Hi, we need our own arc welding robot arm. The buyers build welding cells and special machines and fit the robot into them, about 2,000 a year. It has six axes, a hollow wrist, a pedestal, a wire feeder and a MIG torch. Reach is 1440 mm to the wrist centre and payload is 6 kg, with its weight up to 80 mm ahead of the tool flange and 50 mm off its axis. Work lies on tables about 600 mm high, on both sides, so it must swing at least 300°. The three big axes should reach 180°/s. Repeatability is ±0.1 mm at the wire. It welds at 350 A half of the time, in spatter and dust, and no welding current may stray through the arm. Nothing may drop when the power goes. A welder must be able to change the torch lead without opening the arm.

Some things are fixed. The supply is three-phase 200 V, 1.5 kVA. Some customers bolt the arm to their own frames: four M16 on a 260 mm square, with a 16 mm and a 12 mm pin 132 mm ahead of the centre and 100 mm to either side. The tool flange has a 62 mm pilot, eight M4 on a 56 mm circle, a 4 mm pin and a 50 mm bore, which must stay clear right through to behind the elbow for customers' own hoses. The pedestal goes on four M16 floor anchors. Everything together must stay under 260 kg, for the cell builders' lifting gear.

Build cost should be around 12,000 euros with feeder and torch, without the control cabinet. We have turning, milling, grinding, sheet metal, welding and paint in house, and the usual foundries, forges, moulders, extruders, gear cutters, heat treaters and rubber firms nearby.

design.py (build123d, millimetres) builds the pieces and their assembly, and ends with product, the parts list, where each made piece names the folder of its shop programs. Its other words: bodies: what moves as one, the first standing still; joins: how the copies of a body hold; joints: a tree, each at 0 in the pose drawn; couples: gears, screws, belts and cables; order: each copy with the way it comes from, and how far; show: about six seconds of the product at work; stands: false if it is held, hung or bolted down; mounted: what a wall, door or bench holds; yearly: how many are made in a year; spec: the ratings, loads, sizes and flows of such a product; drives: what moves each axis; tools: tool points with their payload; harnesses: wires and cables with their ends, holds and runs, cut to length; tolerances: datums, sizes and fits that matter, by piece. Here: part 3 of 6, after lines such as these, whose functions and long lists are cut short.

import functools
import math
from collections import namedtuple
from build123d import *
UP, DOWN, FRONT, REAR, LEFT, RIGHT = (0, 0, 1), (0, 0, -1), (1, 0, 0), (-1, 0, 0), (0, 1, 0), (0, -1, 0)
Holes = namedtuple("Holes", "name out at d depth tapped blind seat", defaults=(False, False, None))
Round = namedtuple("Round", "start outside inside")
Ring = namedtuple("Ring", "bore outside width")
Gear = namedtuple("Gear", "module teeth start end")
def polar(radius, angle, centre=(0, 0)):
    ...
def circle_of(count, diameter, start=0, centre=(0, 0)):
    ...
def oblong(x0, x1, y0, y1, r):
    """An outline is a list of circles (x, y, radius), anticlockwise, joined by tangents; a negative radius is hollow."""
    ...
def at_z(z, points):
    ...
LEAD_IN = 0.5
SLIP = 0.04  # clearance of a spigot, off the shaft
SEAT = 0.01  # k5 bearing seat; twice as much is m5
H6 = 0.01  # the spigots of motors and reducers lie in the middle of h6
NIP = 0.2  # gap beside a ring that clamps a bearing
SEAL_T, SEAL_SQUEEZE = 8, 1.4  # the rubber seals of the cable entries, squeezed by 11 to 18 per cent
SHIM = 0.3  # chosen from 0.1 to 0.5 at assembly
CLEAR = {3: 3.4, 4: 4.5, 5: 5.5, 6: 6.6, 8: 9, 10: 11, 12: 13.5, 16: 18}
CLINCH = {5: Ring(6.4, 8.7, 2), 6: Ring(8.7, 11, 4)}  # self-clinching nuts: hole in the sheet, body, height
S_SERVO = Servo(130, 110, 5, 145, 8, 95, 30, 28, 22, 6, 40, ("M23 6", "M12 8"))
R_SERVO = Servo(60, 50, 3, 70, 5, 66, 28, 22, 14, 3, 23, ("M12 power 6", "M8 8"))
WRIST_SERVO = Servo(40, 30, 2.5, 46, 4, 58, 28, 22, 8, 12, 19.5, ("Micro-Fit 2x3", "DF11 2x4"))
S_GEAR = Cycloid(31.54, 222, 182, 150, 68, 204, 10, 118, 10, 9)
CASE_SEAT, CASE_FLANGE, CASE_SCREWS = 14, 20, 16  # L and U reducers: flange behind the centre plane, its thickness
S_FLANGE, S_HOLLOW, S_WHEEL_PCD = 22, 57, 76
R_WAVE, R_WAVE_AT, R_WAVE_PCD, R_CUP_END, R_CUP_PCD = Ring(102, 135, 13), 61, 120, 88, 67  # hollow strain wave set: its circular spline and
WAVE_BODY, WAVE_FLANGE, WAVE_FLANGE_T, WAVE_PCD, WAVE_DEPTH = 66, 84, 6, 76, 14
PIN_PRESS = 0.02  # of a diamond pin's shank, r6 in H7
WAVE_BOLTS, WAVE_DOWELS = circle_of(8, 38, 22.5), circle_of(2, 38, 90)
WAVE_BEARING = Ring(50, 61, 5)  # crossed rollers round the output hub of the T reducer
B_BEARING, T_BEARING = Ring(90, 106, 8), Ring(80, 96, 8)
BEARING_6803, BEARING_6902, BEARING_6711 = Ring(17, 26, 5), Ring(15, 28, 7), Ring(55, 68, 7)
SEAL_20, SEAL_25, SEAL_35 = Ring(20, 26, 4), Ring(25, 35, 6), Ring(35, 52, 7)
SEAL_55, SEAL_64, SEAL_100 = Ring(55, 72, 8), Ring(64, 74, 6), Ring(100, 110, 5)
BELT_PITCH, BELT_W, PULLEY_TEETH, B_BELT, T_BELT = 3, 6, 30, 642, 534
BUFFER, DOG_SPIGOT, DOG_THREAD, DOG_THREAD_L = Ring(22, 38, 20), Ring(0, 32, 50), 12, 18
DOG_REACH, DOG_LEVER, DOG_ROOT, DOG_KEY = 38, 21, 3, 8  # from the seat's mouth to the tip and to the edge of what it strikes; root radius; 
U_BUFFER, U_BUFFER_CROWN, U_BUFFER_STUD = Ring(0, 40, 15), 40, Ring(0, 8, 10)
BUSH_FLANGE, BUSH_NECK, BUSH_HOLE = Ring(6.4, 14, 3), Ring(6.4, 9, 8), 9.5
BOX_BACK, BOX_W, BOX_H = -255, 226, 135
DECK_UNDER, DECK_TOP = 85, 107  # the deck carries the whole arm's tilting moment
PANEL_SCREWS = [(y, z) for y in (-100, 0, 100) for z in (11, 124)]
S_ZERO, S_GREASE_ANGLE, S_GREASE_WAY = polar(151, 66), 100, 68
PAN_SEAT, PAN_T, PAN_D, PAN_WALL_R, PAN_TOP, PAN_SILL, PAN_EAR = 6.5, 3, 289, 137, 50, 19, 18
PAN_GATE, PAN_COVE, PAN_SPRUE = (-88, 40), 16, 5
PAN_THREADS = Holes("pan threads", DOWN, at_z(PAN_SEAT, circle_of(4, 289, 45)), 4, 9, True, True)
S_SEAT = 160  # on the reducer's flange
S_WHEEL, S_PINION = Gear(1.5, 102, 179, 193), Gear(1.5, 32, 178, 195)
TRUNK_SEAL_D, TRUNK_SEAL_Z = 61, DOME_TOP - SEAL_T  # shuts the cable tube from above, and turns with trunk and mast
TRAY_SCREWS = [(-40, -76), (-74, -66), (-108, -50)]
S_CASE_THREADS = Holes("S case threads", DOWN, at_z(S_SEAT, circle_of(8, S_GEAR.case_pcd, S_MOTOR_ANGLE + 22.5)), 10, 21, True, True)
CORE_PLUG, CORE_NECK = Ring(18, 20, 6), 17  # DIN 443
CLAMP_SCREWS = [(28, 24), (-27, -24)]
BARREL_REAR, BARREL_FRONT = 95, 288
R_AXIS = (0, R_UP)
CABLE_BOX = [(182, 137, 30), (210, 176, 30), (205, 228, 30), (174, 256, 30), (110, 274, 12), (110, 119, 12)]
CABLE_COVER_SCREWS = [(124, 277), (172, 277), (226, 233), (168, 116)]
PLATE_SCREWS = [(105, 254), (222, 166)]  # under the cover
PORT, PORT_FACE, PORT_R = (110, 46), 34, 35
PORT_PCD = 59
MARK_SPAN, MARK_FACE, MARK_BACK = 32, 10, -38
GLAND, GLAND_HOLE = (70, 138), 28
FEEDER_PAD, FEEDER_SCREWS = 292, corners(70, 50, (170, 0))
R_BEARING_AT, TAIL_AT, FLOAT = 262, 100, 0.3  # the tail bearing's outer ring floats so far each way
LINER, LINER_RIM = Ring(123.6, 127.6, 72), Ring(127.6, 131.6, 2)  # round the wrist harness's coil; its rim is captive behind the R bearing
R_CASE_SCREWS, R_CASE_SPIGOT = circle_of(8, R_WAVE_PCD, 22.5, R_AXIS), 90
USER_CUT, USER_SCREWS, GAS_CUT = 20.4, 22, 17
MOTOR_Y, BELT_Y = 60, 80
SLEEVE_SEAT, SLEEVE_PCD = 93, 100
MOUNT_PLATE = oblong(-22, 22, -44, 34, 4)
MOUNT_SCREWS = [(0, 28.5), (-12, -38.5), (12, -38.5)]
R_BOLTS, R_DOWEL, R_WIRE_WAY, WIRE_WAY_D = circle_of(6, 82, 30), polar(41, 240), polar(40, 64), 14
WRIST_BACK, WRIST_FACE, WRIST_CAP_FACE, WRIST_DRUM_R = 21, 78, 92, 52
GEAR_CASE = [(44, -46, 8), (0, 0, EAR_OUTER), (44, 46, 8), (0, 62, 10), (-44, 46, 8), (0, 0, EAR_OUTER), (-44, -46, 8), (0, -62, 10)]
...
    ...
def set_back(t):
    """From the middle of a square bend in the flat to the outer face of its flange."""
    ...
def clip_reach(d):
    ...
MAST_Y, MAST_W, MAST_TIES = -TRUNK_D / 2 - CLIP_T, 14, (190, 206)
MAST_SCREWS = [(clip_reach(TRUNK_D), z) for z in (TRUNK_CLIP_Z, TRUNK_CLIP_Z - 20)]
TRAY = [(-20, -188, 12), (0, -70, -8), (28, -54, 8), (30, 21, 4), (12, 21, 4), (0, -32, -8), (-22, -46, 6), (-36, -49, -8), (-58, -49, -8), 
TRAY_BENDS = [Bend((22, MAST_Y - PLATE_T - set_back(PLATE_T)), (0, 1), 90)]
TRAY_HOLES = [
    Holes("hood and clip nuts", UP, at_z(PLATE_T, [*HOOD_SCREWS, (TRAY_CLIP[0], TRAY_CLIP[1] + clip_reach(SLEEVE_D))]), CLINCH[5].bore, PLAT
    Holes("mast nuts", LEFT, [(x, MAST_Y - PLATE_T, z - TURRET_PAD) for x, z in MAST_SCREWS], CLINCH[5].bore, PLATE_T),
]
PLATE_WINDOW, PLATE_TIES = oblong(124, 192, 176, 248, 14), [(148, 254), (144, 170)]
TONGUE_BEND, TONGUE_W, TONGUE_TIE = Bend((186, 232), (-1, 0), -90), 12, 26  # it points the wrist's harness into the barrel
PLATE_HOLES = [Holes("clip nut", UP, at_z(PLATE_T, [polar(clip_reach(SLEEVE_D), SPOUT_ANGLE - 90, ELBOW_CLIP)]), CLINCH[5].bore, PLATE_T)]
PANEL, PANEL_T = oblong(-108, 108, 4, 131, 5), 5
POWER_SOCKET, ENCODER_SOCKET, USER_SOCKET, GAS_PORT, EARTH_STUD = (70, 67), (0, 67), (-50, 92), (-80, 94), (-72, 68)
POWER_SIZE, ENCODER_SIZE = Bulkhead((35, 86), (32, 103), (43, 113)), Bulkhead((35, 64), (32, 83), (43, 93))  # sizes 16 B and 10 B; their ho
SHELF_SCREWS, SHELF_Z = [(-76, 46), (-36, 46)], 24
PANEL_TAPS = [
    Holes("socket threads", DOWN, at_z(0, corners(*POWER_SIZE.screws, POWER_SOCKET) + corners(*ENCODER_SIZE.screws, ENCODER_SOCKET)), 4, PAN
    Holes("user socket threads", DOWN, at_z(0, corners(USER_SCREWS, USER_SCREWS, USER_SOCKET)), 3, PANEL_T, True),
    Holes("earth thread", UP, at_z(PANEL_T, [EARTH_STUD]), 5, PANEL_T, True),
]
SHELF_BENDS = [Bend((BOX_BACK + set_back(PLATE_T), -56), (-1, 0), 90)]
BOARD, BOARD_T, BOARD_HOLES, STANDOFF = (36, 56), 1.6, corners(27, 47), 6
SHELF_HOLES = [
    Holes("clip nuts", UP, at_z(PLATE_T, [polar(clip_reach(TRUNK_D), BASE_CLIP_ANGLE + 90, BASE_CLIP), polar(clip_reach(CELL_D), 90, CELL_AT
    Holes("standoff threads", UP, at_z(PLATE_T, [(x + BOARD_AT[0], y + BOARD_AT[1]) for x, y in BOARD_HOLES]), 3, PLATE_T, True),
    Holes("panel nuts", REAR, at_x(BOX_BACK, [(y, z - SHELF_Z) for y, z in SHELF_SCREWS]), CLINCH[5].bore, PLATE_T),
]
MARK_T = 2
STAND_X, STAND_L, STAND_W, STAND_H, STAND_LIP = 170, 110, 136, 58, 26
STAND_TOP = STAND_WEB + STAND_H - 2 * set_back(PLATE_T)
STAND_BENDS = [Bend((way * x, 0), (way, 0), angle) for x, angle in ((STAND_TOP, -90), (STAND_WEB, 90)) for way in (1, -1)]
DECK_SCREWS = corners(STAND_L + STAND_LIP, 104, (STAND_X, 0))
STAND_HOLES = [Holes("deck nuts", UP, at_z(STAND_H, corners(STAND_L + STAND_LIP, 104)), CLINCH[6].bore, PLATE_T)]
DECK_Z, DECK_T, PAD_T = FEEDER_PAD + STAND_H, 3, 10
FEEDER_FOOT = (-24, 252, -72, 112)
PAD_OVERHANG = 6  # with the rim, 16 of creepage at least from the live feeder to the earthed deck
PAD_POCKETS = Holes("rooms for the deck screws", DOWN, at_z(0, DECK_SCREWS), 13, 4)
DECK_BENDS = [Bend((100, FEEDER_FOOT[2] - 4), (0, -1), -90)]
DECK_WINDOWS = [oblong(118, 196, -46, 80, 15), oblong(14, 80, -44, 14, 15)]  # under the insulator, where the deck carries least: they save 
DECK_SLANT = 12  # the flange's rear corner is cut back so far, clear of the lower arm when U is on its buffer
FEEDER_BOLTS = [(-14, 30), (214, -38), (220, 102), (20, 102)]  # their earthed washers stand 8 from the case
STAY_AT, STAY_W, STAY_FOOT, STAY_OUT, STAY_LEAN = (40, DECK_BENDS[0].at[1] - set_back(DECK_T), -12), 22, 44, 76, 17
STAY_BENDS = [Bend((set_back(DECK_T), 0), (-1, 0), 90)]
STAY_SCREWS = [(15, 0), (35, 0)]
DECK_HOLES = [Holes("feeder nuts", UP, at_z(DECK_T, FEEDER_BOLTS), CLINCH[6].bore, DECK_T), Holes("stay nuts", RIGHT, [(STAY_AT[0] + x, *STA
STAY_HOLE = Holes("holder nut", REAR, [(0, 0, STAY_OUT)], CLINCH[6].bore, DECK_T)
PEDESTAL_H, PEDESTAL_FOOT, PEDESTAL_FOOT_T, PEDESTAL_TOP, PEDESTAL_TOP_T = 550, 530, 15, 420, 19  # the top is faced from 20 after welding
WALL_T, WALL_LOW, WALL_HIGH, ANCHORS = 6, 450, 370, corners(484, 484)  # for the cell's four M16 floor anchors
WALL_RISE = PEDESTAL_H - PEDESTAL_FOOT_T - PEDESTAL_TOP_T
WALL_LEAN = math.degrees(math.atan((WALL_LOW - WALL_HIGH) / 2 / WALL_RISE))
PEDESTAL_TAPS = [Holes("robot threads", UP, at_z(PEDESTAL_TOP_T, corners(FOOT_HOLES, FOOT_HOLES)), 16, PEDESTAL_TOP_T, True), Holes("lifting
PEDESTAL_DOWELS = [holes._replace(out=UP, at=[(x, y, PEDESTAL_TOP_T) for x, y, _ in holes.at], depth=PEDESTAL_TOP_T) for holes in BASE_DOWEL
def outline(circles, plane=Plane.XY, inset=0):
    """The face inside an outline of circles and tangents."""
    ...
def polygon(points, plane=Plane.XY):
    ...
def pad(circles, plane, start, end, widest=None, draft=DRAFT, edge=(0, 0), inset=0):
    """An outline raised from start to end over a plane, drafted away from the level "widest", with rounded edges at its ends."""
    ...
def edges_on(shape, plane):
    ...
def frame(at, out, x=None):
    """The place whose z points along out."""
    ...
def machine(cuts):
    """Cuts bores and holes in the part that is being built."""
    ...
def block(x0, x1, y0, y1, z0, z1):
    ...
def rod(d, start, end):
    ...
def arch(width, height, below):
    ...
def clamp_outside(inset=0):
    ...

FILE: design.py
def clamp_form():
    """A crowned bridge; the saddle inside it presses the rubber insert onto the arm."""
    with BuildPart() as hollow:
        add(clamp_outside(CLAMP_WALL))
        add(pad(oblong(-60, 60, -2, 2, 1), Plane.XY, -5, CLAMP_H, draft=-1.5), mode=Mode.SUBTRACT)
        add(pad(oblong(-60, -23, -4.4, 4.4, 1), Plane.XY, 15, CLAMP_H, draft=-1), mode=Mode.SUBTRACT)
        add([pad([(x, y, 7.5), (1.5 * x, y, 7.5)], Plane.XY, -5, CLAMP_H, draft=-2) for x, y in CLAMP_SCREWS], mode=Mode.SUBTRACT)
    with BuildPart() as form:
        add(clamp_outside())
        add(hollow.part, mode=Mode.SUBTRACT)
        extrude(outline(arch(SLEEVE_D, SLEEVE_D - CLAMP_SQUEEZE, 1), Plane.XZ), CLIP_W, both=True, mode=Mode.SUBTRACT)
        for way in (1, -1):
            extrude(outline(arch(SLEEVE_D + 3, SLEEVE_D + 2, 1), Plane.XZ.offset(way * CLIP_W)), 60, dir=(0, -way, 0), mode=Mode.SUBTRACT)
        add([pad([(x, y, 4.75)], Plane.XY, z, CLAMP_H + 1, draft=-1.5) for x, y, z in CLAMP_HOLES.at], mode=Mode.SUBTRACT)
    return form.part


def make_harness_clamp():
    with BuildPart() as clamp:
        add(clamp_form())
        machine([CLAMP_HOLES, CONDUIT_THREAD])
    return clamp.part


def gear_case_form(stock=0):
    with BuildPart() as form:
        add(pad(R_CASE, Plane.YZ, R_CASE_REAR - stock, R_LOBE_END, edge=(0, 0.5)))
        add(pad(R_CASE[1:], Plane.YZ, R_CASE_REAR - stock, BARREL_REAR + stock, inset=0.6))
        add(pad([(*R_AXIS, (R_CASE_SPIGOT - SLIP) / 2 + stock)], Plane.YZ, BARREL_REAR, R_CASE_END + stock, draft=1 if stock else 0))
        add(pad([(*R_MOTOR, 32)], Plane.YZ, R_CASE_REAR - 3, R_WAVE_AT, edge=(0, 1.5)), mode=Mode.SUBTRACT)  # for the pinion
    return form.part


def make_r_gear_case():
    with BuildPart() as case:
        add(gear_case_form())
        machine([*R_CASE_CUTS, R_CASE_BOLTS, R_CASE_HEAD_ROOMS])
    return case.part


def wrist_cap_form(stock=0):
    with BuildPart() as form:
        add(pad(GEAR_CASE, Plane.YZ, WRIST_FACE - (2 * stock or -NIP), WRIST_CAP_FACE + stock, WRIST_FACE - 3))
        if not stock:
            add(rod(T_BEARING.outside - SLIP, (WRIST_FACE - 1, 0, 0), (WRIST_FACE + NIP, 0, 0)))
    return form.part


def make_wrist_cap():
    with BuildPart() as cap:
        add(wrist_cap_form())
        machine(CAP_CUTS)
    return cap.part


def make_r_gear_lid():
    with BuildPart() as lid:
        extrude(outline(R_LID_OUTLINE, Plane.YZ.offset(R_LID)), R_CASE_REAR - R_LID, dir=FRONT)
        extrude(outline(R_LID_RELIEF, Plane.YZ.offset(R_LID)), RELIEF_DEPTH, dir=FRONT, mode=Mode.SUBTRACT)
        machine([*R_LID_CUTS, R_LID_HOLES])
    return lid.part


# ================================================================ turned pieces and gears


def stepped(start, steps, sign, edge=LEAD_IN):
    """The (radius, z) points along steps, with a lead-in on each corner that stands out; sign is 1 outside and -1 in a bore."""
    points, radii = [], [d / 2 for d, _ in steps]
    for k, (r, z0, z1) in enumerate(zip(radii, [start] + [z for _, z in steps], [z for _, z in steps])):
        for z, way, beside in ((z0, 1, radii[k - 1:k]), (z1, -1, radii[k + 1:k + 2])):
            size = min(edge, sign * (r - beside[0]) / 2) if beside else edge
            points += [(r - sign * size, z), (r, z + way * size)][::way] if size > 0 and r else [(r, z)]
    return points


def turned(piece, edge=LEAD_IN):
    """The half section of a round piece."""
    inside = piece.inside or [(0, piece.outside[-1][1])]
    return polygon(stepped(piece.start, piece.outside, 1, edge) + stepped(piece.start, inside, -1, edge)[::-1], Plane.XZ)


def flat(distance, start, end):
    add(block(distance, distance + 5, -20, 20, start, end), mode=Mode.SUBTRACT)


def keyway(width, reach):
    add(block(0, reach, -width / 2, width / 2, -500, 500), mode=Mode.SUBTRACT)


def key_seats(key):
    with BuildSketch(Plane.YZ.offset(key.floor)) as seats:
        with Locations([(0, z) for z in key.at]):
            SlotOverall(key.length, key.width, rotation=90)
    extrude(seats.sketch, key.width, mode=Mode.SUBTRACT)


def half_tooth(module, teeth, radius, backlash=BACKLASH):
    """Half the angle that an involute tooth of 20 degrees takes at a radius."""
    pitch_r = module * teeth / 2
    involute = lambda r: math.tan(a := math.acos(min(1, pitch_r * math.cos(math.radians(20)) / r))) - a
    return math.degrees((math.pi * module / 2 - backlash / 2) / 2 / pitch_r + involute(pitch_r) - involute(radius))


def cut_teeth(gear):
    pitch_r, step = gear.module * gear.teeth / 2, 360 / gear.teeth
    radii = (pitch_r - 1.25 * gear.module, pitch_r, pitch_r + 1.1 * gear.module)
    one = [polar(r, half_tooth(gear.module, gear.teeth, r)) for r in radii]
    other = [polar(r, step - half_tooth(gear.module, gear.teeth, r)) for r in radii[::-1]]
    gap = Face(Wire([Edge.make_three_point_arc(*one), Edge.make_line(one[2], other[0]), Edge.make_three_point_arc(*other), Edge.make_line(other[2], one[0])]))
    with PolarLocations(0, gear.teeth):
        add(Solid.extrude(Pos(0, 0, gear.start) * gap, (0, 0, gear.end - gear.start)), mode=Mode.SUBTRACT)


def groove(size, rim):
    """Sinks a groove from the diameter "rim"."""
    revolve(turned(Round(size.start, [(max(size.d, rim), size.end)], [(min(size.d, rim), size.end)]), 0), mode=Mode.SUBTRACT)

S_KEYWAY, R_KEYWAY = (6, S_SERVO.shaft / 2 + 2.8), (5, R_SERVO.shaft / 2 + 2.3)  # DIN 6885
TUBE_KEYWAY = TUBE_KEY.width + SLIP, TUBE_KEY.floor + TUBE_KEY.width + 0.2


def make_cable_tube():
    with BuildPart() as tube:
        revolve(turned(CABLE_TUBE))
    return tube.part


def make_s_wheel():
    with BuildPart() as wheel:
        revolve(turned(S_WHEEL_BLANK))
        machine([S_WHEEL_HOLES])
        cut_teeth(S_WHEEL)
    return wheel.part


def make_s_pinion():
    with BuildPart() as pinion:
        revolve(turned(S_PINION_BLANK))
        keyway(*S_KEYWAY)
        cut_teeth(S_PINION)
    return pinion.part


@functools.cache
def make_stop_dog():
    with BuildPart() as dog:
        revolve(turned(STOP_DOG))
        fillet(min(edges_on(dog.part, Plane.XY), key=lambda edge: edge.length), DOG_ROOT)
        groove(DOG_RELIEF, DOG_THREAD + 1)
        machine([DOG_SOCKET])
        hexagon(DOG_KEY + 0.1, DOG_REACH - DOG_KEY, DOG_REACH, Mode.SUBTRACT)
    return dog.part


def make_r_wheel():
    with BuildPart() as wheel:
        revolve(turned(R_WHEEL_BLANK))
        groove(WHEEL_GROOVE, BEARING_6711.outside - 1)
        flat(*R_CAM_FLAT)
        cut_teeth(R_WHEEL)
    return wheel.part


def make_r_pinion():
    with BuildPart() as pinion:
        revolve(turned(R_PINION_BLANK))
        keyway(*R_KEYWAY)
        cut_teeth(R_PINION)
    return pinion.part


def make_r_flange():
    with BuildPart() as flange:
        revolve(turned(R_FLANGE))
        keyway(*TUBE_KEYWAY)
        machine([R_FLANGE_THREADS])
    return flange.part


def make_r_hub():
    with BuildPart() as hub:
        revolve(turned(R_HUB))
        keyway(*TUBE_KEYWAY)
        machine(R_HUB_HOLES)
    return hub.part


def make_guide_tube():
    with BuildPart() as tube:
        revolve(turned(GUIDE_TUBE))
        groove(TUBE_GROOVE, BEARING_6711.bore + 1)
        groove(TUBE_WAIST, SEAL_64.bore + 1)
        key_seats(TUBE_KEY)
    return tube.part


def make_r_clamp_ring():
    with BuildPart() as ring:
        revolve(turned(R_RING))
        machine([R_RING_HOLES])
    return ring.part


@functools.cache
def make_reducer_sleeve():
    with BuildPart() as sleeve:
        revolve(turned(SLEEVE))
        machine(SLEEVE_HOLES)
    return sleeve.part


@functools.cache
def make_input_shaft():
    with BuildPart() as shaft:
        revolve(turned(INPUT_SHAFT))
        for each in INPUT_FLATS:
            flat(*each)
        machine([INPUT_THREAD])
    return shaft.part


@functools.cache
def make_input_housing():
    with BuildPart() as housing:
        revolve(turned(INPUT_HOUSING))
        groove(CIRCLIP_GROOVE, BEARING_6803.outside - 1)
        machine([INPUT_HOUSING_HOLES, INPUT_PORT])
    return housing.part


def mitre_flank(height, size=1):
    """A point of the flank beside the gap on x, so high over the pitch cone; size is 1 on the back cone and 0 at the apex."""
    pitch_r, spur_teeth = MITRE.module * MITRE.teeth / 2, MITRE.teeth * math.sqrt(2)
    back, r = Plane((0, 0, 2 * pitch_r), x_dir=(1, 0, -1), z_dir=(1, 0, 1)), pitch_r * math.sqrt(2) + height
    return back.from_local_coords(polar(r, 180 / spur_teeth - half_tooth(MITRE.module, spur_teeth, r, MITRE_BACKLASH))) * size


def cut_mitre_teeth():
    """Straight bevel teeth at 45 degrees, with a gap on x."""
    rim, sections = MITRE_RIM / 2, []
    revolve(polygon([(rim - MITRE_CHAMFER - 1, MITRE.start - 1), (rim + 1, MITRE.start - 1), (rim + 1, MITRE.start + MITRE_CHAMFER + 1)], Plane.XZ), mode=Mode.SUBTRACT)
    for size in (0.7, 1.12):
        one = [mitre_flank(height * MITRE.module, size) for height in MITRE_HEIGHTS]
        other = [Vector(x, -y, z) for x, y, z in one[::-1]]
        sections.append(Wire([Edge.make_three_point_arc(*one), Edge.make_line(one[2], other[0]), Edge.make_three_point_arc(*other), Edge.make_line(other[2], one[0])]))
    with PolarLocations(0, MITRE.teeth):
        add(Solid.make_loft(sections, ruled=True) & block(0, rim + 1, -9, 9, MITRE.start - 0.5, MITRE.end), mode=Mode.SUBTRACT)


def make_mitre_gear():
    with BuildPart() as gear:
        revolve(turned(MITRE_GEAR))
        cut_mitre_teeth()
        machine([MITRE_THREADS])
    return gear.part


def make_t_sleeve():
    with BuildPart() as sleeve:
        revolve(turned(T_SLEEVE))
        groove(T_WAIST, MITRE_RIM + 1)
        cut_mitre_teeth()
        machine([T_SLEEVE_THREADS, T_SLEEVE_DOWEL])
    return sleeve.part


def make_tool_flange():
    with BuildPart() as flange:
        revolve(turned(TOOL_FLANGE, 0.3))
        machine([FLANGE_BOLTS, TOOL_THREADS, *FLANGE_DOWELS])
    return flange.part


def make_torch_adapter():
    with BuildPart() as adapter:
        revolve(turned(ADAPTER))
        machine(ADAPTER_HOLES)
    return adapter.part


def make_insulating_disc():
    with BuildPart() as disc:
        revolve(turned(INSULATOR))
        machine(INSULATOR_HOLES)
    return disc.part


# ================================================================ guides and seals of the cable ways


def make_cable_pan():
    under, lean = PAN_SEAT - PAN_T, (PAN_TOP - PAN_SEAT) * math.tan(math.radians(0.75))
    inside, (right, left) = PAN_WALL_R - PAN_T, PAN_GATE
    with BuildPart() as pan:
        with BuildSketch(Plane.XY.offset(under)):
            Circle(PAN_D / 2)
            with Locations([at[:2] for at in PAN_THREADS.at]):
                Circle(PAN_EAR / 2)
            pierce([at[:2] for at in PAN_THREADS.at], PAN_THREADS.d + 1)
        extrude(amount=PAN_T)
        add(pad([(0, 0, PAN_SPRUE / 2)], Plane.XY, under, under - 1, draft=2))  # what is left of the sprue
        revolve(polygon([(PAN_WALL_R, PAN_SEAT), (PAN_WALL_R - lean, PAN_TOP), (inside + lean, PAN_TOP), (inside, PAN_SEAT)], Plane.XZ))
        fillet([edge for edge in edges_on(pan.part, Plane.XY.offset(PAN_SEAT)) if abs(edge.radius - inside) < 0.1], PAN_COVE)
        revolve(outline([(inside - 12, under - 2, 1), (inside - 1, under - 2, 1), (inside - 1.5, under + 5, 1)], Plane.XZ), mode=Mode.SUBTRACT)  # keeps the cove's wall even
        extrude(outline([(left - 8, PAN_SILL + 8, 8), (left + 12, PAN_TOP + 10, 8), (right - 6, PAN_TOP + 10, 8), (right + 8, PAN_SILL + 8, 8)], Plane.YZ), PAN_D, dir=REAR, mode=Mode.SUBTRACT)
    return pan.part


def make_coil_liner():
    (bore, outside, length), front = LINER, R_BEARING_AT - NIP
    lean, behind = length * math.tan(math.radians(1)), front - LINER_RIM.width
    with BuildPart() as liner:
        with BuildSketch(Plane.XZ) as section:
            Polygon((bore / 2, front), (bore / 2 - lean, front - length), (outside / 2 - lean, front - length), (outside / 2, behind), (LINER_RIM.outside / 2, behind), (LINER_RIM.outside / 2, front), align=None)
            fillet(section.vertices().group_by(Axis.Y)[0], 0.8)
        revolve()
    return liner.part


def make_coil_drum():
    with BuildPart() as drum:
        revolve(turned(COIL_DRUM, 0))
    return drum.part


def make_trunk_seal():
    with BuildPart() as seal:
        with BuildSketch():
            Circle(TRUNK_SEAL_D / 2 + SEAL_SQUEEZE)
            pierce([(0, MAST_Y + TRUNK_D / 2)], TRUNK_D + 1)
            with Locations((0, MAST_Y)):
                Rectangle(MAST_W, 2 * PLATE_T, mode=Mode.SUBTRACT)
        extrude(amount=SEAL_T)
    return seal.part


def make_spout_seal():
    """It fills the spout round the grey sleeve; its foot stands in a slot of the cable plate."""
    with BuildPart() as seal:
        with BuildSketch():
            add(outline(arch(*SPOUT_ROOM, 1), inset=-SEAL_SQUEEZE))
            split(bisect_by=Plane.ZX)
            Rectangle(SPOUT_SEAL_FOOT, 2 * PLATE_T)
            pierce([(0, SPOUT_SEAL_EYE)], SLEEVE_D)
        extrude(amount=SEAL_T)
    return seal.part




def make_mount_arm():
    with BuildPart() as arm:
        with BuildSketch(Plane.XZ) as side:
            Polygon(MOUNT_SIDE, align=None)
            fillet(side.vertices().sort_by_distance(MOUNT_SIDE[2])[0], 10)
        extrude(amount=MOUNT_R + 2, both=True)
        extrude(outline(MOUNT_PLAN, Plane.YZ), 100, dir=FRONT, mode=Mode.INTERSECT)
        machine(MOUNT_HOLES + KNUCKLE_HOLES)
    return arm.part


def holder_side():
    with BuildSketch(Plane.XZ) as side:
        Polygon(HOLDER_SIDE, align=None)
        for corner, radius in ((1, 9), (2, 12), (4, 14), (5, 24)):
            fillet(side.vertices().sort_by_distance(HOLDER_SIDE[corner])[0], radius)
    return side.sketch.face()


def make_torch_holder():
    with BuildPart() as holder:
        extrude(holder_side(), KNUCKLE_W / 2, both=True)
        fillet(holder.edges().filter_by(Axis.X).group_by(Axis.Z)[-1], HOLDER_R)
        add(block(0, HOLDER_L, -TORCH_KEYWAY[0] / 2, TORCH_KEYWAY[0] / 2, 0, -TORCH_KEYWAY[1]), mode=Mode.SUBTRACT)
        add(block(-1, HOLDER_L + 1, -SLIT / 2, SLIT / 2, 0, 40), mode=Mode.SUBTRACT)
        machine(HOLDER_CUTS)
    return holder.part


# ================================================================ sheet pieces


def folded(blank, t, bends):
    """A flat blank of thickness t, folded at each bend in turn, the outermost first."""
    sheet = Solid.extrude(blank.face(), (0, 0, t))
    for bend in bends:
        away, length = Vector(*bend.away), bend_length(t, bend.angle)
        start = Vector(*bend.at) - away * length / 2
        hinge = Axis(start + Vector(0, 0, t + BEND_R if bend.angle > 0 else -BEND_R), away.cross(Vector(UP)) * math.copysign(1, bend.angle))
        near = sheet.split(Plane(start, z_dir=away), Keep.BOTTOM)
        far = sheet.split(Plane(start + away * length, z_dir=away), Keep.TOP)
        knee = Solid.revolve(near.faces().sort_by(Axis(start, away))[-1], abs(bend.angle), hinge)
        sheet = near.fuse(knee, far.translate(-away * length).rotate(hinge, abs(bend.angle))).solid()
    return sheet


def pierce(points, d):
    with Locations(points):
        Circle(d / 2, mode=Mode.SUBTRACT)


def panel_blank():
    with BuildSketch() as blank:
        add(outline(PANEL))
        for at, size in ((POWER_SOCKET, POWER_SIZE), (ENCODER_SOCKET, ENCODER_SIZE)):
            with Locations(at):
                RectangleRounded(*size.cut, 2, mode=Mode.SUBTRACT)
        pierce(PANEL_SCREWS + SHELF_SCREWS, CLEAR[5])
        pierce([USER_SOCKET], USER_CUT)
        pierce([GAS_PORT], GAS_CUT)
    return blank.sketch


def make_connector_panel():
    with BuildPart() as panel:
        extrude(panel_blank(), PANEL_T)
        machine(PANEL_TAPS)
    return panel.part


def shelf_blank():
    with BuildSketch() as blank:
        add(outline([(-124, -82, 4), (-124, 32, 4), (-158, 32, 4), (-168, -20, -6), (BOX_BACK - 24, -30, 4), (BOX_BACK - 24, -82, 4)]))
    return blank.sketch


def make_battery_shelf():
    with BuildPart() as shelf:
        add(folded(shelf_blank(), PLATE_T, SHELF_BENDS))
        machine(SHELF_HOLES)
    return shelf.part


def tray_blank():
    with BuildSketch() as blank:
        add(outline(TRAY))
        pierce(TRAY_SCREWS, CLEAR[6])
        pierce([at[:2] for at in TROUGH_THREADS.at], CLEAR[4])
    return blank.sketch


def make_cable_tray():
    with BuildPart() as tray:
        add(folded(tray_blank(), PLATE_T, TRAY_BENDS))
        machine(TRAY_HOLES)
    return tray.part


def make_cable_mast():
    (x, high), (_, low) = MAST_SCREWS
    side = MAST_W / 2
    with BuildPart() as mast:
        with BuildSketch():
            add(outline([(0, MAST_TIES[0] - 7, side), (side + 6, low - 15, -6), (x + 5, low - 5, 4), (x + 5, high + 5, 4), (4 - side, high + 5, 4)]))
            pierce(MAST_SCREWS, CLEAR[5])
            pierce([at for z in MAST_TIES for at in circle_of(2, MAST_W + 2, 0, (0, z))], 6)  # notches for the ties
        extrude(amount=PLATE_T)
    return mast.part


def tongue_blank():
    x, y = TONGUE_BEND.at
    with BuildSketch() as blank:
        add(outline(oblong(x - TONGUE_TIE - 7, x + 9, y - TONGUE_W / 2, y + TONGUE_W / 2, 2)))
        pierce(circle_of(2, TONGUE_W + 2, 90, (x - TONGUE_TIE, y)), 6)  # notches for the tie
    return blank.sketch


def cable_plate_blank():
    with BuildSketch() as blank:
        add([outline(CABLE_COVER), outline(CABLE_BOX, inset=-0.5)])
        with Locations(Pos(*SPOUT) * Rot(0, 0, SPOUT_ANGLE)):
            RectangleRounded(90, SLEEVE_D + 24, 3, align=(Align.MIN, Align.CENTER))
            with Locations((SPOUT_SEAL_AT + SEAL_T / 2, 0)):
                RectangleRounded(SEAL_T - SPOUT_SEAL_GRIP, SPOUT_SEAL_FOOT - SPOUT_SEAL_GRIP, 1, mode=Mode.SUBTRACT)
        add(outline(PLATE_WINDOW), mode=Mode.SUBTRACT)
        with Locations(PLATE_TIES):
            SlotOverall(12, 4, mode=Mode.SUBTRACT)
        pierce(CABLE_COVER_SCREWS, CLEAR[5])
        pierce(PLATE_SCREWS, CLEAR[4])
    return blank.sketch


def make_cable_plate():
    with BuildPart() as plate:
        extrude(cable_plate_blank(), PLATE_T)
        add(folded(tongue_blank(), PLATE_T, [TONGUE_BEND]))
        machine(PLATE_HOLES)
    return plate.part


def make_round_cover():
    with BuildPart() as cover:
        with BuildSketch():
            Circle(PORT_R)
            pierce(circle_of(4, PORT_PCD, 45), CLEAR[4])
        extrude(amount=PLATE_T)
    return cover.part


@functools.cache
def make_motor_mount():
    with BuildPart() as mount:
        with BuildSketch():
            add(outline(MOUNT_PLATE))
            pierce([(0, 0)], WRIST_SERVO.pilot + 0.3)
            pierce(circle_of(2, WRIST_SERVO.pcd, 45), CLEAR[4])
            with Locations(MOUNT_SCREWS):
                SlotCenterToCenter(5, CLEAR[4], mode=Mode.SUBTRACT)  # to tension the belt
        extrude(amount=PLATE_T)
    return mount.part


def shim(outside, bore, screws=()):
    with BuildPart() as ring:
        with BuildSketch():
            Circle(outside / 2)
            pierce([(0, 0)], bore)
            if screws:
                pierce([at[:2] for at in screws], CLEAR[3])
        extrude(amount=SHIM)
    return ring.part


@functools.cache
def make_sleeve_shim():  # takes up the wrist's end play between the prongs
    return shim(SLEEVE.outside[-1][0], SLEEVE_SEAT + 0.4, SLEEVE_HOLES[0].at)


@functools.cache
def make_mitre_shim():  # between each sleeve and its B bearing; the right one sets the mitre gears' backlash, and comes out with the whole cartridge after six screws
    return shim(SLEEVE_SEAT - 0.3, B_BEARING.bore + 0.2)


def make_zero_plate():
    with BuildPart() as plate:
        with BuildSketch():
            RectangleRounded(26, 13, 2)
            pierce(circle_of(2, 12), CLEAR[4])
        extrude(amount=MARK_T)
    return plate.part


def make_zero_fork():
    with BuildPart() as fork:
        with BuildSketch():
            with Locations((0, -7)):
                RectangleRounded(MARK_SPAN + 12, 28, 2)
            RectangleRounded(MARK_SPAN - 12, 26, 2, mode=Mode.SUBTRACT)
            Rectangle(MARK_SPAN - 12, 16, mode=Mode.SUBTRACT)
            pierce(circle_of(2, MARK_SPAN), CLEAR[4])
        extrude(amount=MARK_T)
    return fork.part


def stand_blank():
    with BuildSketch() as blank:
        RectangleRounded(2 * (STAND_TOP + STAND_LIP + PLATE_T - set_back(PLATE_T)), STAND_W, 5)
        pierce([(x - STAND_X, y) for x, y in FEEDER_SCREWS], CLEAR[8])
    return blank.sketch


def make_feeder_stand():
    with BuildPart() as stand:
        add(folded(stand_blank(), PLATE_T, STAND_BENDS))
        machine(STAND_HOLES)
    return stand.part


def deck_blank():
    rear, front, right, left = FEEDER_FOOT
    with BuildSketch() as blank:
        *square, (x, y, r) = oblong(rear, front, right - 26, left, 5)
        add(outline([*square, (x, y + DECK_SLANT, r), (x + DECK_SLANT, y, r)]))
        add([outline(window) for window in DECK_WINDOWS], mode=Mode.SUBTRACT)
        pierce(DECK_SCREWS, CLEAR[6] + 0.4)
    return blank.sketch


def stay_blank():
    with BuildSketch() as blank:
        add(outline(oblong(2 * set_back(DECK_T) - STAY_OUT - 16, STAY_FOOT, -STAY_W / 2, STAY_W / 2, 5)))
        pierce(STAY_SCREWS, CLEAR[5])
    return blank.sketch


def make_conduit_stay():
    with BuildPart() as stay:
        add(folded(stay_blank(), DECK_T, STAY_BENDS))
        machine([STAY_HOLE])
    return stay.part


def make_feeder_deck():
    with BuildPart() as deck:
        add(folded(deck_blank(), DECK_T, DECK_BENDS))
        machine(DECK_HOLES)
    return deck.part


def make_feeder_insulator():
    with BuildPart() as insulator:
        with BuildSketch():
            add(outline(oblong(*FEEDER_FOOT, 5), inset=-PAD_OVERHANG))
            pierce(FEEDER_BOLTS, BUSH_HOLE)
        extrude(amount=PAD_T)
        machine([PAD_POCKETS])
    return insulator.part


def make_pedestal_foot():
    with BuildPart() as foot:
        with BuildSketch():
            RectangleRounded(PEDESTAL_FOOT, PEDESTAL_FOOT, 8)
            RectangleRounded(WALL_HIGH, WALL_HIGH, 40, mode=Mode.SUBTRACT)
            pierce(ANCHORS, CLEAR[16])
        extrude(amount=PEDESTAL_FOOT_T)
    return foot.part


@functools.cache
def make_pedestal_wall():
    """Each of the four walls laps the edge of the next."""
    lean = math.radians(WALL_LEAN)
    length = (WALL_RISE - WALL_T * math.sin(lean)) / math.cos(lean)
    with BuildPart() as wall:
        with BuildSketch():
            Polygon((WALL_T - WALL_LOW / 2, 0), (WALL_LOW / 2, 0), (WALL_HIGH / 2, length), (WALL_T - WALL_HIGH / 2, length), align=None)
        extrude(amount=WALL_T)
    return wall.part


def pedestal_top_blank():
    with BuildSketch() as blank:
        RectangleRounded(PEDESTAL_TOP, PEDESTAL_TOP, 25)
        Circle(20, mode=Mode.SUBTRACT)
    return blank.sketch


def make_pedestal_top():
    with BuildPart() as top:
        extrude(pedestal_top_blank(), PEDESTAL_TOP_T)
        machine(PEDESTAL_TAPS + PEDESTAL_DOWELS)
    return top.part


def make_battery_board():
    with BuildPart() as board:
        with BuildSketch():
            Rectangle(*BOARD)
            pierce(BOARD_HOLES, 3.2)
        extrude(amount=BOARD_T)
    return board.part


# ================================================================ bought: servo motors
# Origin on the flange's face, the shaft along z, the sockets on the x side.


def is_large(servo):
    return servo.flange > 100


def flange_t(servo):
    return {130: 12, 60: 7, 40: 6}[servo.flange]


ROUND_PLUGS = {"M23 6": 28, "M17 6": 21, "M12 power 6": 18, "M12 8": 15, "M8 8": 11}  # sealed; across
SQUARE_PLUGS = {"Micro-Fit 2x3": (9.9, 6.9), "DF11 2x4": (10, 5)}  # under covers only


def sockets(servo):
    """Mouth, way out and plug of the power socket and of the encoder socket."""
    tail, (power, encoder) = -servo.stator - servo.brake, servo.plugs
    if is_large(servo):
        return ((61.5 + ROUND_PLUGS[power] / 2, 20, -48), LEFT, power), ((30, 46, tail - 14), LEFT, encoder)
    if servo is R_SERVO:
        return ((46, 0, -46), FRONT, power), ((42, 0, tail - 11), FRONT, encoder)
    return ((0, -8, tail - servo.encoder - 4.5), FRONT, power), ((-6, 8, tail - servo.encoder - 3.5), FRONT, encoder)  # on the end, where a finger reaches them


def add_socket(mouth, out, plug):
    with Locations(frame(mouth, out)):
        if plug in SQUARE_PLUGS:
            width, height = SQUARE_PLUGS[plug]
            Box(width + 3, height + 3, 10, align=(Align.CENTER, Align.CENTER, Align.MAX))
            Box(width + 0.3, height + 0.3, 12.4, mode=Mode.SUBTRACT)
        else:
            d = ROUND_PLUGS[plug] + 0.2
            Box(d + 8, d + 10, 44 if out == LEFT else 18, align=(Align.CENTER, Align.CENTER, Align.MAX))
            Cylinder(d / 2, 25, mode=Mode.SUBTRACT)
            Cylinder(d / 2 - 3, 13, align=(Align.CENTER, Align.CENTER, Align.MAX))


def servo_section(servo):
    with BuildSketch() as section:
        if is_large(servo):
            Circle(servo.flange / 2 - 6)
            with Locations([Rot(0, 0, side + k * 8) * Pos(servo.flange / 2 - 6, 0) for side in (0, 90, 180, 270) for k in range(-3, 4)]):
                Rectangle(11, 3.5)
        else:
            Rectangle(servo.flange, servo.flange)
            chamfer(section.vertices(), servo.flange / 6)
            if servo is R_SERVO:
                pierce(circle_of(4, servo.pcd, 45), 10.5)  # room for its screws
    return section.sketch

def screw_head(d, height):
    """The socket head of a screw that belongs to a bought unit."""
    return rod(d, (0, 0, -1), (0, 0, height)) - Solid.extrude(polygon(circle_of(6, 0.58 * d), Plane.XY.offset(height / 3)), (0, 0, height))


@functools.cache
def make_servo_stator(servo):
    with BuildPart() as stator:
        with BuildSketch():
            RectangleRounded(servo.flange, servo.flange, servo.flange / (7 if is_large(servo) else 16))
            pierce(*((circle_of(2, servo.pcd, 45), servo.screw) if servo is WRIST_SERVO else (circle_of(4, servo.pcd, 45), CLEAR[servo.screw])))
        extrude(amount=-flange_t(servo))
        extrude(Pos(0, 0, -flange_t(servo)) * servo_section(servo), flange_t(servo) - servo.stator)
        add(rod(servo.pilot - H6, (0, 0, 0), (0, 0, servo.pilot_h)))
        if servo is not WRIST_SERVO:
            add_socket(*sockets(servo)[0])
        add(rod(servo.flange / 2 + 1, (0, 0, -flange_t(servo) - 4), (0, 0, -servo.stator)), mode=Mode.SUBTRACT)
        Cylinder(servo.shaft * 0.625 + 0.03, 2 * servo.stator, mode=Mode.SUBTRACT)
    return stator.part


@functools.cache
def make_servo_rotor(servo):
    tail = -servo.stator - servo.brake
    steps = [(servo.flange * 0.4, tail - 4), (servo.shaft, 0.2 - servo.stator), (servo.flange / 2, -flange_t(servo) - 4.2), (servo.shaft * 1.25, servo.shoulder), (servo.shaft - SLIP / 2, servo.shaft_l)]
    with BuildPart() as rotor:
        revolve(turned(Round(tail - 6, steps, [(0, servo.shaft_l - 2.5 * servo.screw), (servo.screw, servo.shaft_l)]), 0.3))
        if servo is WRIST_SERVO:
            flat(INPUT_FLATS[1][0], servo.shoulder, servo.shaft_l)
        else:
            width, reach = S_KEYWAY if is_large(servo) else R_KEYWAY
            add(block(reach - 0.3 - width, reach - 0.3, SEAT - width / 2, width / 2 - SEAT, servo.shoulder + 3, servo.shaft_l - 3))  # key
    return rotor.part


@functools.cache
def make_servo_brake(servo):
    with BuildPart() as brake:
        extrude(Pos(0, 0, -servo.stator) * servo_section(servo), -servo.brake)
        Cylinder(servo.shaft / 2 + 0.03, 400, mode=Mode.SUBTRACT)
        if is_large(servo):
            with Locations(at_z(-servo.stator - servo.brake, circle_of(6, 107, 30))):
                add(Rot(180, 0, 0) * screw_head(8, 4))
    return brake.part


@functools.cache
def make_servo_encoder(servo):
    tail = -servo.stator - servo.brake
    with BuildPart() as encoder:
        if is_large(servo):
            add(pad([(0, 0, 48)], Plane.XY, tail, tail - servo.encoder))
            with PolarLocations(0, 8):  # facets
                add(Pos(35, 0, tail - servo.encoder) * Rot(0, -45, 0) * block(-2, 24, -24, 24, -12, 0), mode=Mode.SUBTRACT)
            add(pad(oblong(0, 48, -22, 22, 3), Plane.XY, tail - 6, tail - servo.encoder - 1, edge=(0, 1.5)))  # behind the socket
            for at in (polar(49, angle) for angle in (120, 180, 240, 300)):  # ears
                add([pad([(*at, 5)], Plane.XY, tail, tail - 9), frame((*at, tail - 9), DOWN) * screw_head(6, 3)])
            add(pad(oblong(-26, 26, -19, 19, 5), Plane.XY, tail - servo.encoder + 1, tail - servo.encoder - 4, edge=(0, 1.5)))  # over the encoder's board
        else:
            extrude(Pos(0, 0, tail) * servo_section(servo), -servo.encoder)
        for socket in sockets(servo)[servo is not WRIST_SERVO:]:
            add_socket(*socket)
        add(rod(servo.flange * 0.4 + 2, (0, 0, tail), (0, 0, tail - 14)), mode=Mode.SUBTRACT)
    return encoder.part


# ================================================================ bought: reducers


R_SPLINE_HOLES = Holes("case holes", DOWN, at_z(R_WAVE_AT, circle_of(8, R_WAVE_PCD, 22.5)), CLEAR[5], R_WAVE.width)
R_CUP_HOLES = Holes("output holes", UP, R_FLANGE_THREADS.at, CLEAR[4], 5)


def make_r_circular_spline():
    end = R_WAVE_AT + R_WAVE.width
    with BuildPart() as spline:
        revolve(turned(Round(R_WAVE_AT, [(R_WAVE.outside - H6, end)], [(R_WAVE.bore, end)])))
        machine([R_SPLINE_HOLES])
    return spline.part


def make_r_flexspline():
    floor = R_CUP_END - R_CUP_HOLES.depth
    with BuildPart() as spline:
        revolve(turned(Round(R_WAVE_AT, [(R_WAVE.bore - 0.1, floor + 1), (R_FLANGE.outside[0][0], R_CUP_END)], [(R_CAM.outside + 0.1, floor), (57, R_CUP_END)]), 0))
        machine([R_CUP_HOLES])
    return spline.part


def make_r_wave_generator():
    with BuildPart() as generator:
        revolve(turned(Round(R_CAM_AT, [(R_CAM.outside, R_CAM_AT + R_CAM.width)], [])))
        d_bore(R_CAM.bore, *R_CAM_FLAT)
    return generator.part


# L and U: z runs from the centre plane toward the lower arm. S: z runs up from the deck of the base.
def case_holes(gear):
    if gear is S_GEAR:
        return Holes("case holes", DOWN, [(x, y, S_SEAT - DECK_TOP - S_FLANGE) for x, y, _ in S_CASE_THREADS.at], CLEAR[10], S_FLANGE)
    return Holes("case holes", UP, at_z(CASE_SEAT + CASE_FLANGE, circle_of(CASE_SCREWS, gear.case_pcd, 180 / CASE_SCREWS)), CLEAR[gear.case_screw], CASE_FLANGE)


def carrier_threads(gear):
    out, z = (DOWN, 0) if gear is S_GEAR else (UP, gear.length)
    return Holes("carrier threads", out, at_z(z, circle_of(gear.out_count, gear.out_pcd)), gear.out_screw, 21, True)


def main_bearing(gear):
    return Ring(gear.carrier + 0.06, gear.body - 8, 12)


def main_bearings_at(gear):
    return (8, gear.length - 15) if gear is S_GEAR else (3, gear.length - 20)


def o_ring_groove(gear):
    """Root diameter and z of the groove in the case's spigot."""
    return gear.body - 3.1, S_SEAT - DECK_TOP + 5 if gear is S_GEAR else CASE_SEAT - 5


def make_cycloid_case(gear):
    start, seat, top, end = (5, S_SEAT - DECK_TOP - S_FLANGE, S_SEAT - DECK_TOP, gear.length) if gear is S_GEAR else (0, CASE_SEAT, CASE_SEAT + CASE_FLANGE, gear.length - 5)
    (first, second), bearing, (root, groove) = main_bearings_at(gear), main_bearing(gear), o_ring_groove(gear)
    inside = [(gear.carrier + 1, first), (bearing.outside, first + 12), (gear.carrier + 10, second), (bearing.outside, second + 12), (gear.carrier + 1, end)]
    with BuildPart() as case:
        revolve(turned(Round(start, [(gear.body - H6, seat), (gear.flange, top), (gear.body - H6, end)], inside)))
        revolve(turned(Round(groove - 1.3, [(gear.body + 1, groove + 1.3)], [(root, groove + 1.3)]), 0), mode=Mode.SUBTRACT)
        add([rod(4, (*at, first + 13), (*at, second - 1)) for at in circle_of(40, gear.carrier + 10)])  # ring of pins
        machine([case_holes(gear)])
    return case.part


def make_cycloid_carrier(gear):
    first, second = main_bearings_at(gear)
    inside = [(S_HOLLOW, 43), (82.06, 53), (76.06, 58), (90, gear.length)] if gear is S_GEAR else [(36, 24), (25, gear.length)]
    with BuildPart() as carrier:
        revolve(turned(Round(0, [(gear.carrier - H6, first + 12.05), (gear.carrier + 5, second - 0.05), (gear.carrier - H6, gear.length)], inside)))
        machine([carrier_threads(gear)] + [Holes("grease way", DOWN, at_z(0, [polar(S_GREASE_WAY, S_GREASE_ANGLE)]), 4, 30, blind=True)] * (gear is S_GEAR))
    return carrier.part


CENTRE_GEAR_THREADS = Holes("wheel threads", UP, at_z(S_WHEEL.start, circle_of(6, S_WHEEL_PCD)), 5, 11, True)


def make_centre_gear():
    with BuildPart() as gear:
        revolve(turned(Round(DECK_TOP + 43.1, [(82, DECK_TOP + 52.9), (76, DECK_TOP + 58.1), (88, S_WHEEL.start), (62 - SLIP, S_WHEEL.start + 5)], [(S_HOLLOW, S_WHEEL.start + 5)])))
        machine([CENTRE_GEAR_THREADS])
    return gear.part


INPUT_GEAR_END = 70


@functools.cache
def make_input_gear():
    """On the motor's shaft; z from the motor's flange."""
    with BuildPart() as gear:
        revolve(turned(Round(S_SERVO.shoulder, [(SEAL_35.bore, 46), (17, 58), (24, INPUT_GEAR_END)], [(S_SERVO.shaft, S_SERVO.shaft_l + 0.5), (CLEAR[8], INPUT_GEAR_END)])))
        add(block(0, S_KEYWAY[1], -3, 3, 0, S_SERVO.shaft_l), mode=Mode.SUBTRACT)
        cut_teeth(Gear(1, 22, 58, INPUT_GEAR_END))
    return gear.part


WAVE_OUT_HOLES = Holes("output holes", UP, at_z(-7, WAVE_BOLTS), CLEAR[5], WAVE_DEPTH - 7)
WAVE_BEARING_AT = -7 - WAVE_BEARING.width


@functools.cache
def make_circular_spline():
    with BuildPart() as spline:
        revolve(turned(Round(WAVE_BEARING_AT, [(WAVE_BODY - H6, 0), (WAVE_FLANGE, WAVE_FLANGE_T)], [(WAVE_BEARING.outside, -7), (56, -6), (48.1, WAVE_FLANGE_T)])))
        machine([Holes("case holes", UP, at_z(WAVE_FLANGE_T, circle_of(12, WAVE_PCD, 15)), CLEAR[3], WAVE_FLANGE_T)])
    return spline.part


@functools.cache
def make_flexspline():
    with BuildPart() as spline:
        revolve(turned(Round(-WAVE_DEPTH, [(WAVE_BEARING.bore - H6, -7), (48, 5.5)], [(BEARING_6902.outside, -7), (47, 5.5)]), 0))
        machine([WAVE_OUT_HOLES, WAVE_OUT_HOLES._replace(name="dowel holes", at=at_z(-7, WAVE_DOWELS), d=B_DOWEL.d)])
    return spline.part


def d_bore(d, distance, start, end):
    add(rod(d, (0, 0, start), (0, 0, end)) - block(distance + 0.02, d, -d, d, start, end), mode=Mode.SUBTRACT)


@functools.cache
def make_wave_generator():
    with BuildPart() as generator:
        revolve(turned(Round(-4, [(28, -1), (46.9, 5.5)], [(0, 1.5), (33, 5.5)])))
        d_bore(22, *INPUT_FLATS[0])
    return generator.part


# ================================================================ bought: bearings, seals, belts


@functools.cache
def make_bearing_ring(ring, outer):
    """The inner or the outer ring; the rolling elements are drawn as a ridge of the outer one."""
    middle, w, gap = ring.bore / 2 + (ring.outside - ring.bore) / 6, ring.width, 0.03 if outer else -0.03
    rim, ridge = ring.outside / 2 if outer else ring.bore / 2, (ring.outside - ring.bore) / 24
    edge = -0.3 if outer else 0.3
    with BuildPart() as part:
        revolve(polygon([(middle + gap, 0), (middle + gap, 0.25 * w), (middle + gap - ridge, 0.5 * w), (middle + gap, 0.75 * w), (middle + gap, w), (rim + edge, w), (rim, w - 0.3), (rim, 0.3), (rim + edge, 0)], Plane.XZ))
    return part.part


@functools.cache
def make_plain_ring(ring):
    with BuildPart() as part:
        revolve(turned(Round(0, [(ring.outside, ring.width)], [(ring.bore, ring.width)] if ring.bore else []), 0.3))
    return part.part


def make_diamond_pin(d, length):
    """Its lower half is a press fit; the upper one is relieved, and bears on two lands along x."""
    with BuildPart() as pin:
        revolve(turned(Round(0, [(d + PIN_PRESS, length / 2)], []), 0.3))
        revolve(turned(Round(length / 4, [(d, length)], []), 0.3))
        with BuildSketch(Plane.XY.offset(length / 2)):
            Circle(d)
            Polygon((0.9 * d, 0), (0, 0.36 * d), (-0.9 * d, 0), (0, -0.36 * d), mode=Mode.SUBTRACT)
        extrude(amount=length, mode=Mode.SUBTRACT)
    return pin.part


@functools.cache
def make_seal(ring):
    r, rim, w = ring.bore / 2, ring.outside / 2, ring.width
    lip, wall = min(2.2, 0.45 * (rim - r)), min(1.2, 0.25 * (rim - r))
    with BuildPart() as seal:
        revolve(polygon([(r + 0.8, 0), (rim, 0), (rim, w), (rim - wall, w), (rim - wall, 1.5), (r + lip, 1.5), (r + lip, w - 0.5), (r + 0.6, w - 0.5), (r, w - 1.3), (r, w - 1.8)], Plane.XZ))
    return seal.part


def make_o_ring(gear):
    with BuildPart() as ring:
        Torus(o_ring_groove(gear)[0] / 2 + 1, 1)
    return ring.part


@functools.cache
def make_circlip(size, width):
    """In its groove; the width is negative for a bore."""
    with BuildPart() as clip:
        with BuildSketch(Plane.XY.offset(size.start + 0.05)):
            Circle(size.d / 2 + max(width, 0))
            Circle(size.d / 2 + min(width, 0), mode=Mode.SUBTRACT)
            Rectangle(size.d, 6, align=(Align.MIN, Align.CENTER), mode=Mode.SUBTRACT)
        extrude(amount=1.2)
    return clip.part


PULLEY_R = PULLEY_TEETH * BELT_PITCH / 2 / math.pi


@functools.cache
def make_pulley():
    low, high = (BELT_Y - MOTOR_Y + way * (BELT_W + 1) / 2 for way in (-1, 1))
    with BuildPart() as pulley:
        revolve(turned(Round(PULLEY_HUB, [(19, low - 1), (32, low), (2 * PULLEY_R - 0.76, high), (32, high + 1)], [(CLEAR[4], PULLEY_SEAT), (9, high + 1)]), 0))
        d_bore(WRIST_SERVO.shaft, INPUT_FLATS[1][0], PULLEY_HUB, WRIST_SERVO.shaft_l + 0.5)
        with BuildSketch(Plane.XY.offset(low)):
            with PolarLocations(PULLEY_R, PULLEY_TEETH):
                RectangleRounded(3.3, 2, 0.7)
        extrude(amount=high - low, mode=Mode.SUBTRACT)
    return pulley.part


def make_belt(span):
    def point(s, height):
        half = span + math.pi * PULLEY_R
        second, s = divmod(s, half)
        x, y = (s, PULLEY_R + height) if s < span else polar(PULLEY_R + height, 90 - math.degrees((s - span) / PULLEY_R), (span, 0))
        return (span - x, -y) if second else (x, y)

    tooth = [(-0.95, -0.37), (-0.45, -1.5), (0.45, -1.5), (0.95, -0.37)]
    inside = [point((k + 0.5) * BELT_PITCH + along, height) for k in range(round(2 * span / BELT_PITCH) + PULLEY_TEETH) for along, height in tooth]
    back = outline([(0, 0, PULLEY_R + 0.8), (span, 0, PULLEY_R + 0.8)])
    with BuildPart() as belt:
        extrude(Pos(0, 0, -BELT_W / 2) * Face(back.outer_wire(), [Wire.make_polygon(inside)]), BELT_W, dir=UP)
    return belt.part


# ================================================================ bought: small parts
SOCKET_HEAD = {3: (5.5, 2.5), 4: (7, 3), 5: (8.5, 4), 6: (10, 5), 8: (13, 6), 10: (16, 8), 12: (18, 10), 16: (24, 14)}  # ISO 4762: head, key
BUTTON_HEAD = {3: (5.7, 2), 4: (7.6, 2.5), 5: (9.5, 3), 6: (10.5, 4), 8: (14, 5)}  # ISO 7380


@functools.cache
def make_screw(standard, d, length):
    (head, key), height = (SOCKET_HEAD[d], d) if standard == "ISO4762" else (BUTTON_HEAD[d], 0.55 * d)
    crown = [(head / 2, 0.9 * height), (0.45 * head, height)] if standard == "ISO4762" else [(head / 2, 0.15 * height), (0.4 * head, 0.6 * height), (0.6 * key, height)]
    with BuildPart() as screw:
        revolve(polygon([(0, -length), (0.4 * d, -length), (d / 2, 0.1 * d - length), (d / 2, 0), (head / 2, 0), *crown, (0, height)], Plane.XZ))
        with BuildSketch(Plane.XY.offset(height)):
            RegularPolygon(key / 2, 6, major_radius=False)
        extrude(amount=-0.55 * height, mode=Mode.SUBTRACT)
    return screw.part


def hexagon(across, start, end, mode=Mode.ADD):
    extrude(polygon(circle_of(6, across / math.cos(math.pi / 6)), Plane.XY.offset(start)), end - start, dir=UP, mode=mode)


@functools.cache
def make_grease_nipple(d=6):
    with BuildPart() as nipple:
        revolve(turned(Round(-5.5, [(d, 0), (4.5, 6), (6.5, 10.5)], []), 1))
        hexagon(d + 1, 0, 3)
    return nipple.part


@functools.cache
def make_port_screw():
    with BuildPart() as screw:
        revolve(turned(Round(-3.5, [(5, 0), (7.8, 3)], [])))
        with BuildSketch(Plane.XY.offset(3)):
            RegularPolygon(1.25, 6, major_radius=False)
        extrude(amount=-2.5, mode=Mode.SUBTRACT)
    return screw.part


def make_grease_plug():
    with BuildPart() as plug:
        revolve(turned(Round(-6, [(6, 0)], [])))
        with BuildSketch():
            RegularPolygon(1.5, 6, major_radius=False)
        extrude(amount=-2.5, mode=Mode.SUBTRACT)
    return plug.part


@functools.cache
def make_clinch_nut(d):
    hole, body, height = CLINCH[d]
    with BuildPart() as nut:
        revolve(turned(Round(-0.9, [(hole, 0), (body, height)], [(d, height)]), 0))
    return nut.part


@functools.cache
def make_insulating_bush():
    with BuildPart() as bush:
        revolve(turned(Round(-BUSH_NECK.width, [(BUSH_NECK.outside, 0), (BUSH_FLANGE.outside, BUSH_FLANGE.width)], [(BUSH_NECK.bore, BUSH_FLANGE.width)]), 0.3))
    return bush.part


@functools.cache
def make_key(size):
    with BuildPart() as key:
        with BuildSketch(Plane.YZ):
            SlotOverall(size.length - 0.1, size.width + 0.02, rotation=90)
        extrude(amount=size.width)
    return key.part


@functools.cache
def make_standoff():
    with BuildPart() as standoff:
        hexagon(5.5, 0, STANDOFF)
        add(rod(3, (0, 0, -5), (0, 0, 0)))
        add(rod(3, (0, 0, 0.6), (0, 0, STANDOFF)), mode=Mode.SUBTRACT)
    return standoff.part


@functools.cache
def make_p_clip(d):
    """It stands on z = 0 with the bundle along x, and its leg toward y."""
    with BuildPart() as clip:
        with BuildSketch(Plane.YZ):
            Rectangle(clip_reach(d) + CLIP_LEG, 2 * CLIP_T, align=Align.MIN)
            with Locations((0, d / 2 + CLIP_T)):
                Circle(d / 2 + CLIP_T)
                Circle(d / 2, mode=Mode.SUBTRACT)
        extrude(amount=CLIP_W / 2, both=True)
        with Locations((0, clip_reach(d), 0)):
            Cylinder(CLEAR[5] / 2, 4 * CLIP_T, mode=Mode.SUBTRACT)
    return clip.part


def make_grommet():
    with BuildPart() as grommet:
        revolve(turned(Round(-13, [(GLAND_HOLE, 0), (GLAND_HOLE + 4, 4), (20, 16)], [(11, 16)]), 0.8))
    return grommet.part


def make_tube_grommet():  # guards the tube's lower edge
    with BuildPart() as grommet:
        revolve(turned(Round(-14, [(CABLE_TUBE.inside[0][0], 0), (54, 1.5)], [(40, 1.5)])))
    return grommet.part


def make_hub_grommet():
    with BuildPart() as grommet:
        revolve(turned(Round(-2, [(WIRE_WAY_D + 1.5, 0), (WIRE_WAY_D, 18)], [(10, 18)]), 0.5))
    return grommet.part


def make_window_grommet():
    with BuildPart() as grommet:
        extrude(outline(PLATE_WINDOW), PLATE_T, dir=UP)
        for z in (-1, PLATE_T):
            extrude(outline(PLATE_WINDOW, Plane.XY.offset(z), -3.5), 1, dir=UP)
        extrude(outline(PLATE_WINDOW, inset=1), 10, both=True, mode=Mode.SUBTRACT)
        with Locations(TONGUE_BEND.at):
            Box(30, TONGUE_W + 2, 20, mode=Mode.SUBTRACT)
    return grommet.part


def make_hole_plug():
    with BuildPart() as plug:
        revolve(turned(Round(-7, [(12, 0)], [])))
    return plug.part


@functools.cache
def make_u_buffer():
    r, stud = U_BUFFER.outside / 2, U_BUFFER_STUD
    with BuildPart() as buffer:
        with BuildSketch(Plane.XZ):
            with Locations((0, U_BUFFER.width - U_BUFFER_CROWN)):
                Circle(U_BUFFER_CROWN)
            Rectangle(r, U_BUFFER_CROWN, align=Align.MIN, mode=Mode.INTERSECT)
        revolve()
        add(rod(stud.outside, (0, 0, 0), (0, 0, -stud.width)))
    return buffer.part


@functools.cache
def make_core_plug():
    bore, outside, height = CORE_PLUG
    with BuildPart() as plug:
        revolve(turned(Round(-height, [(outside, 0)], [(0, 1 - height), (bore, 0)]), 0.3))
    return plug.part
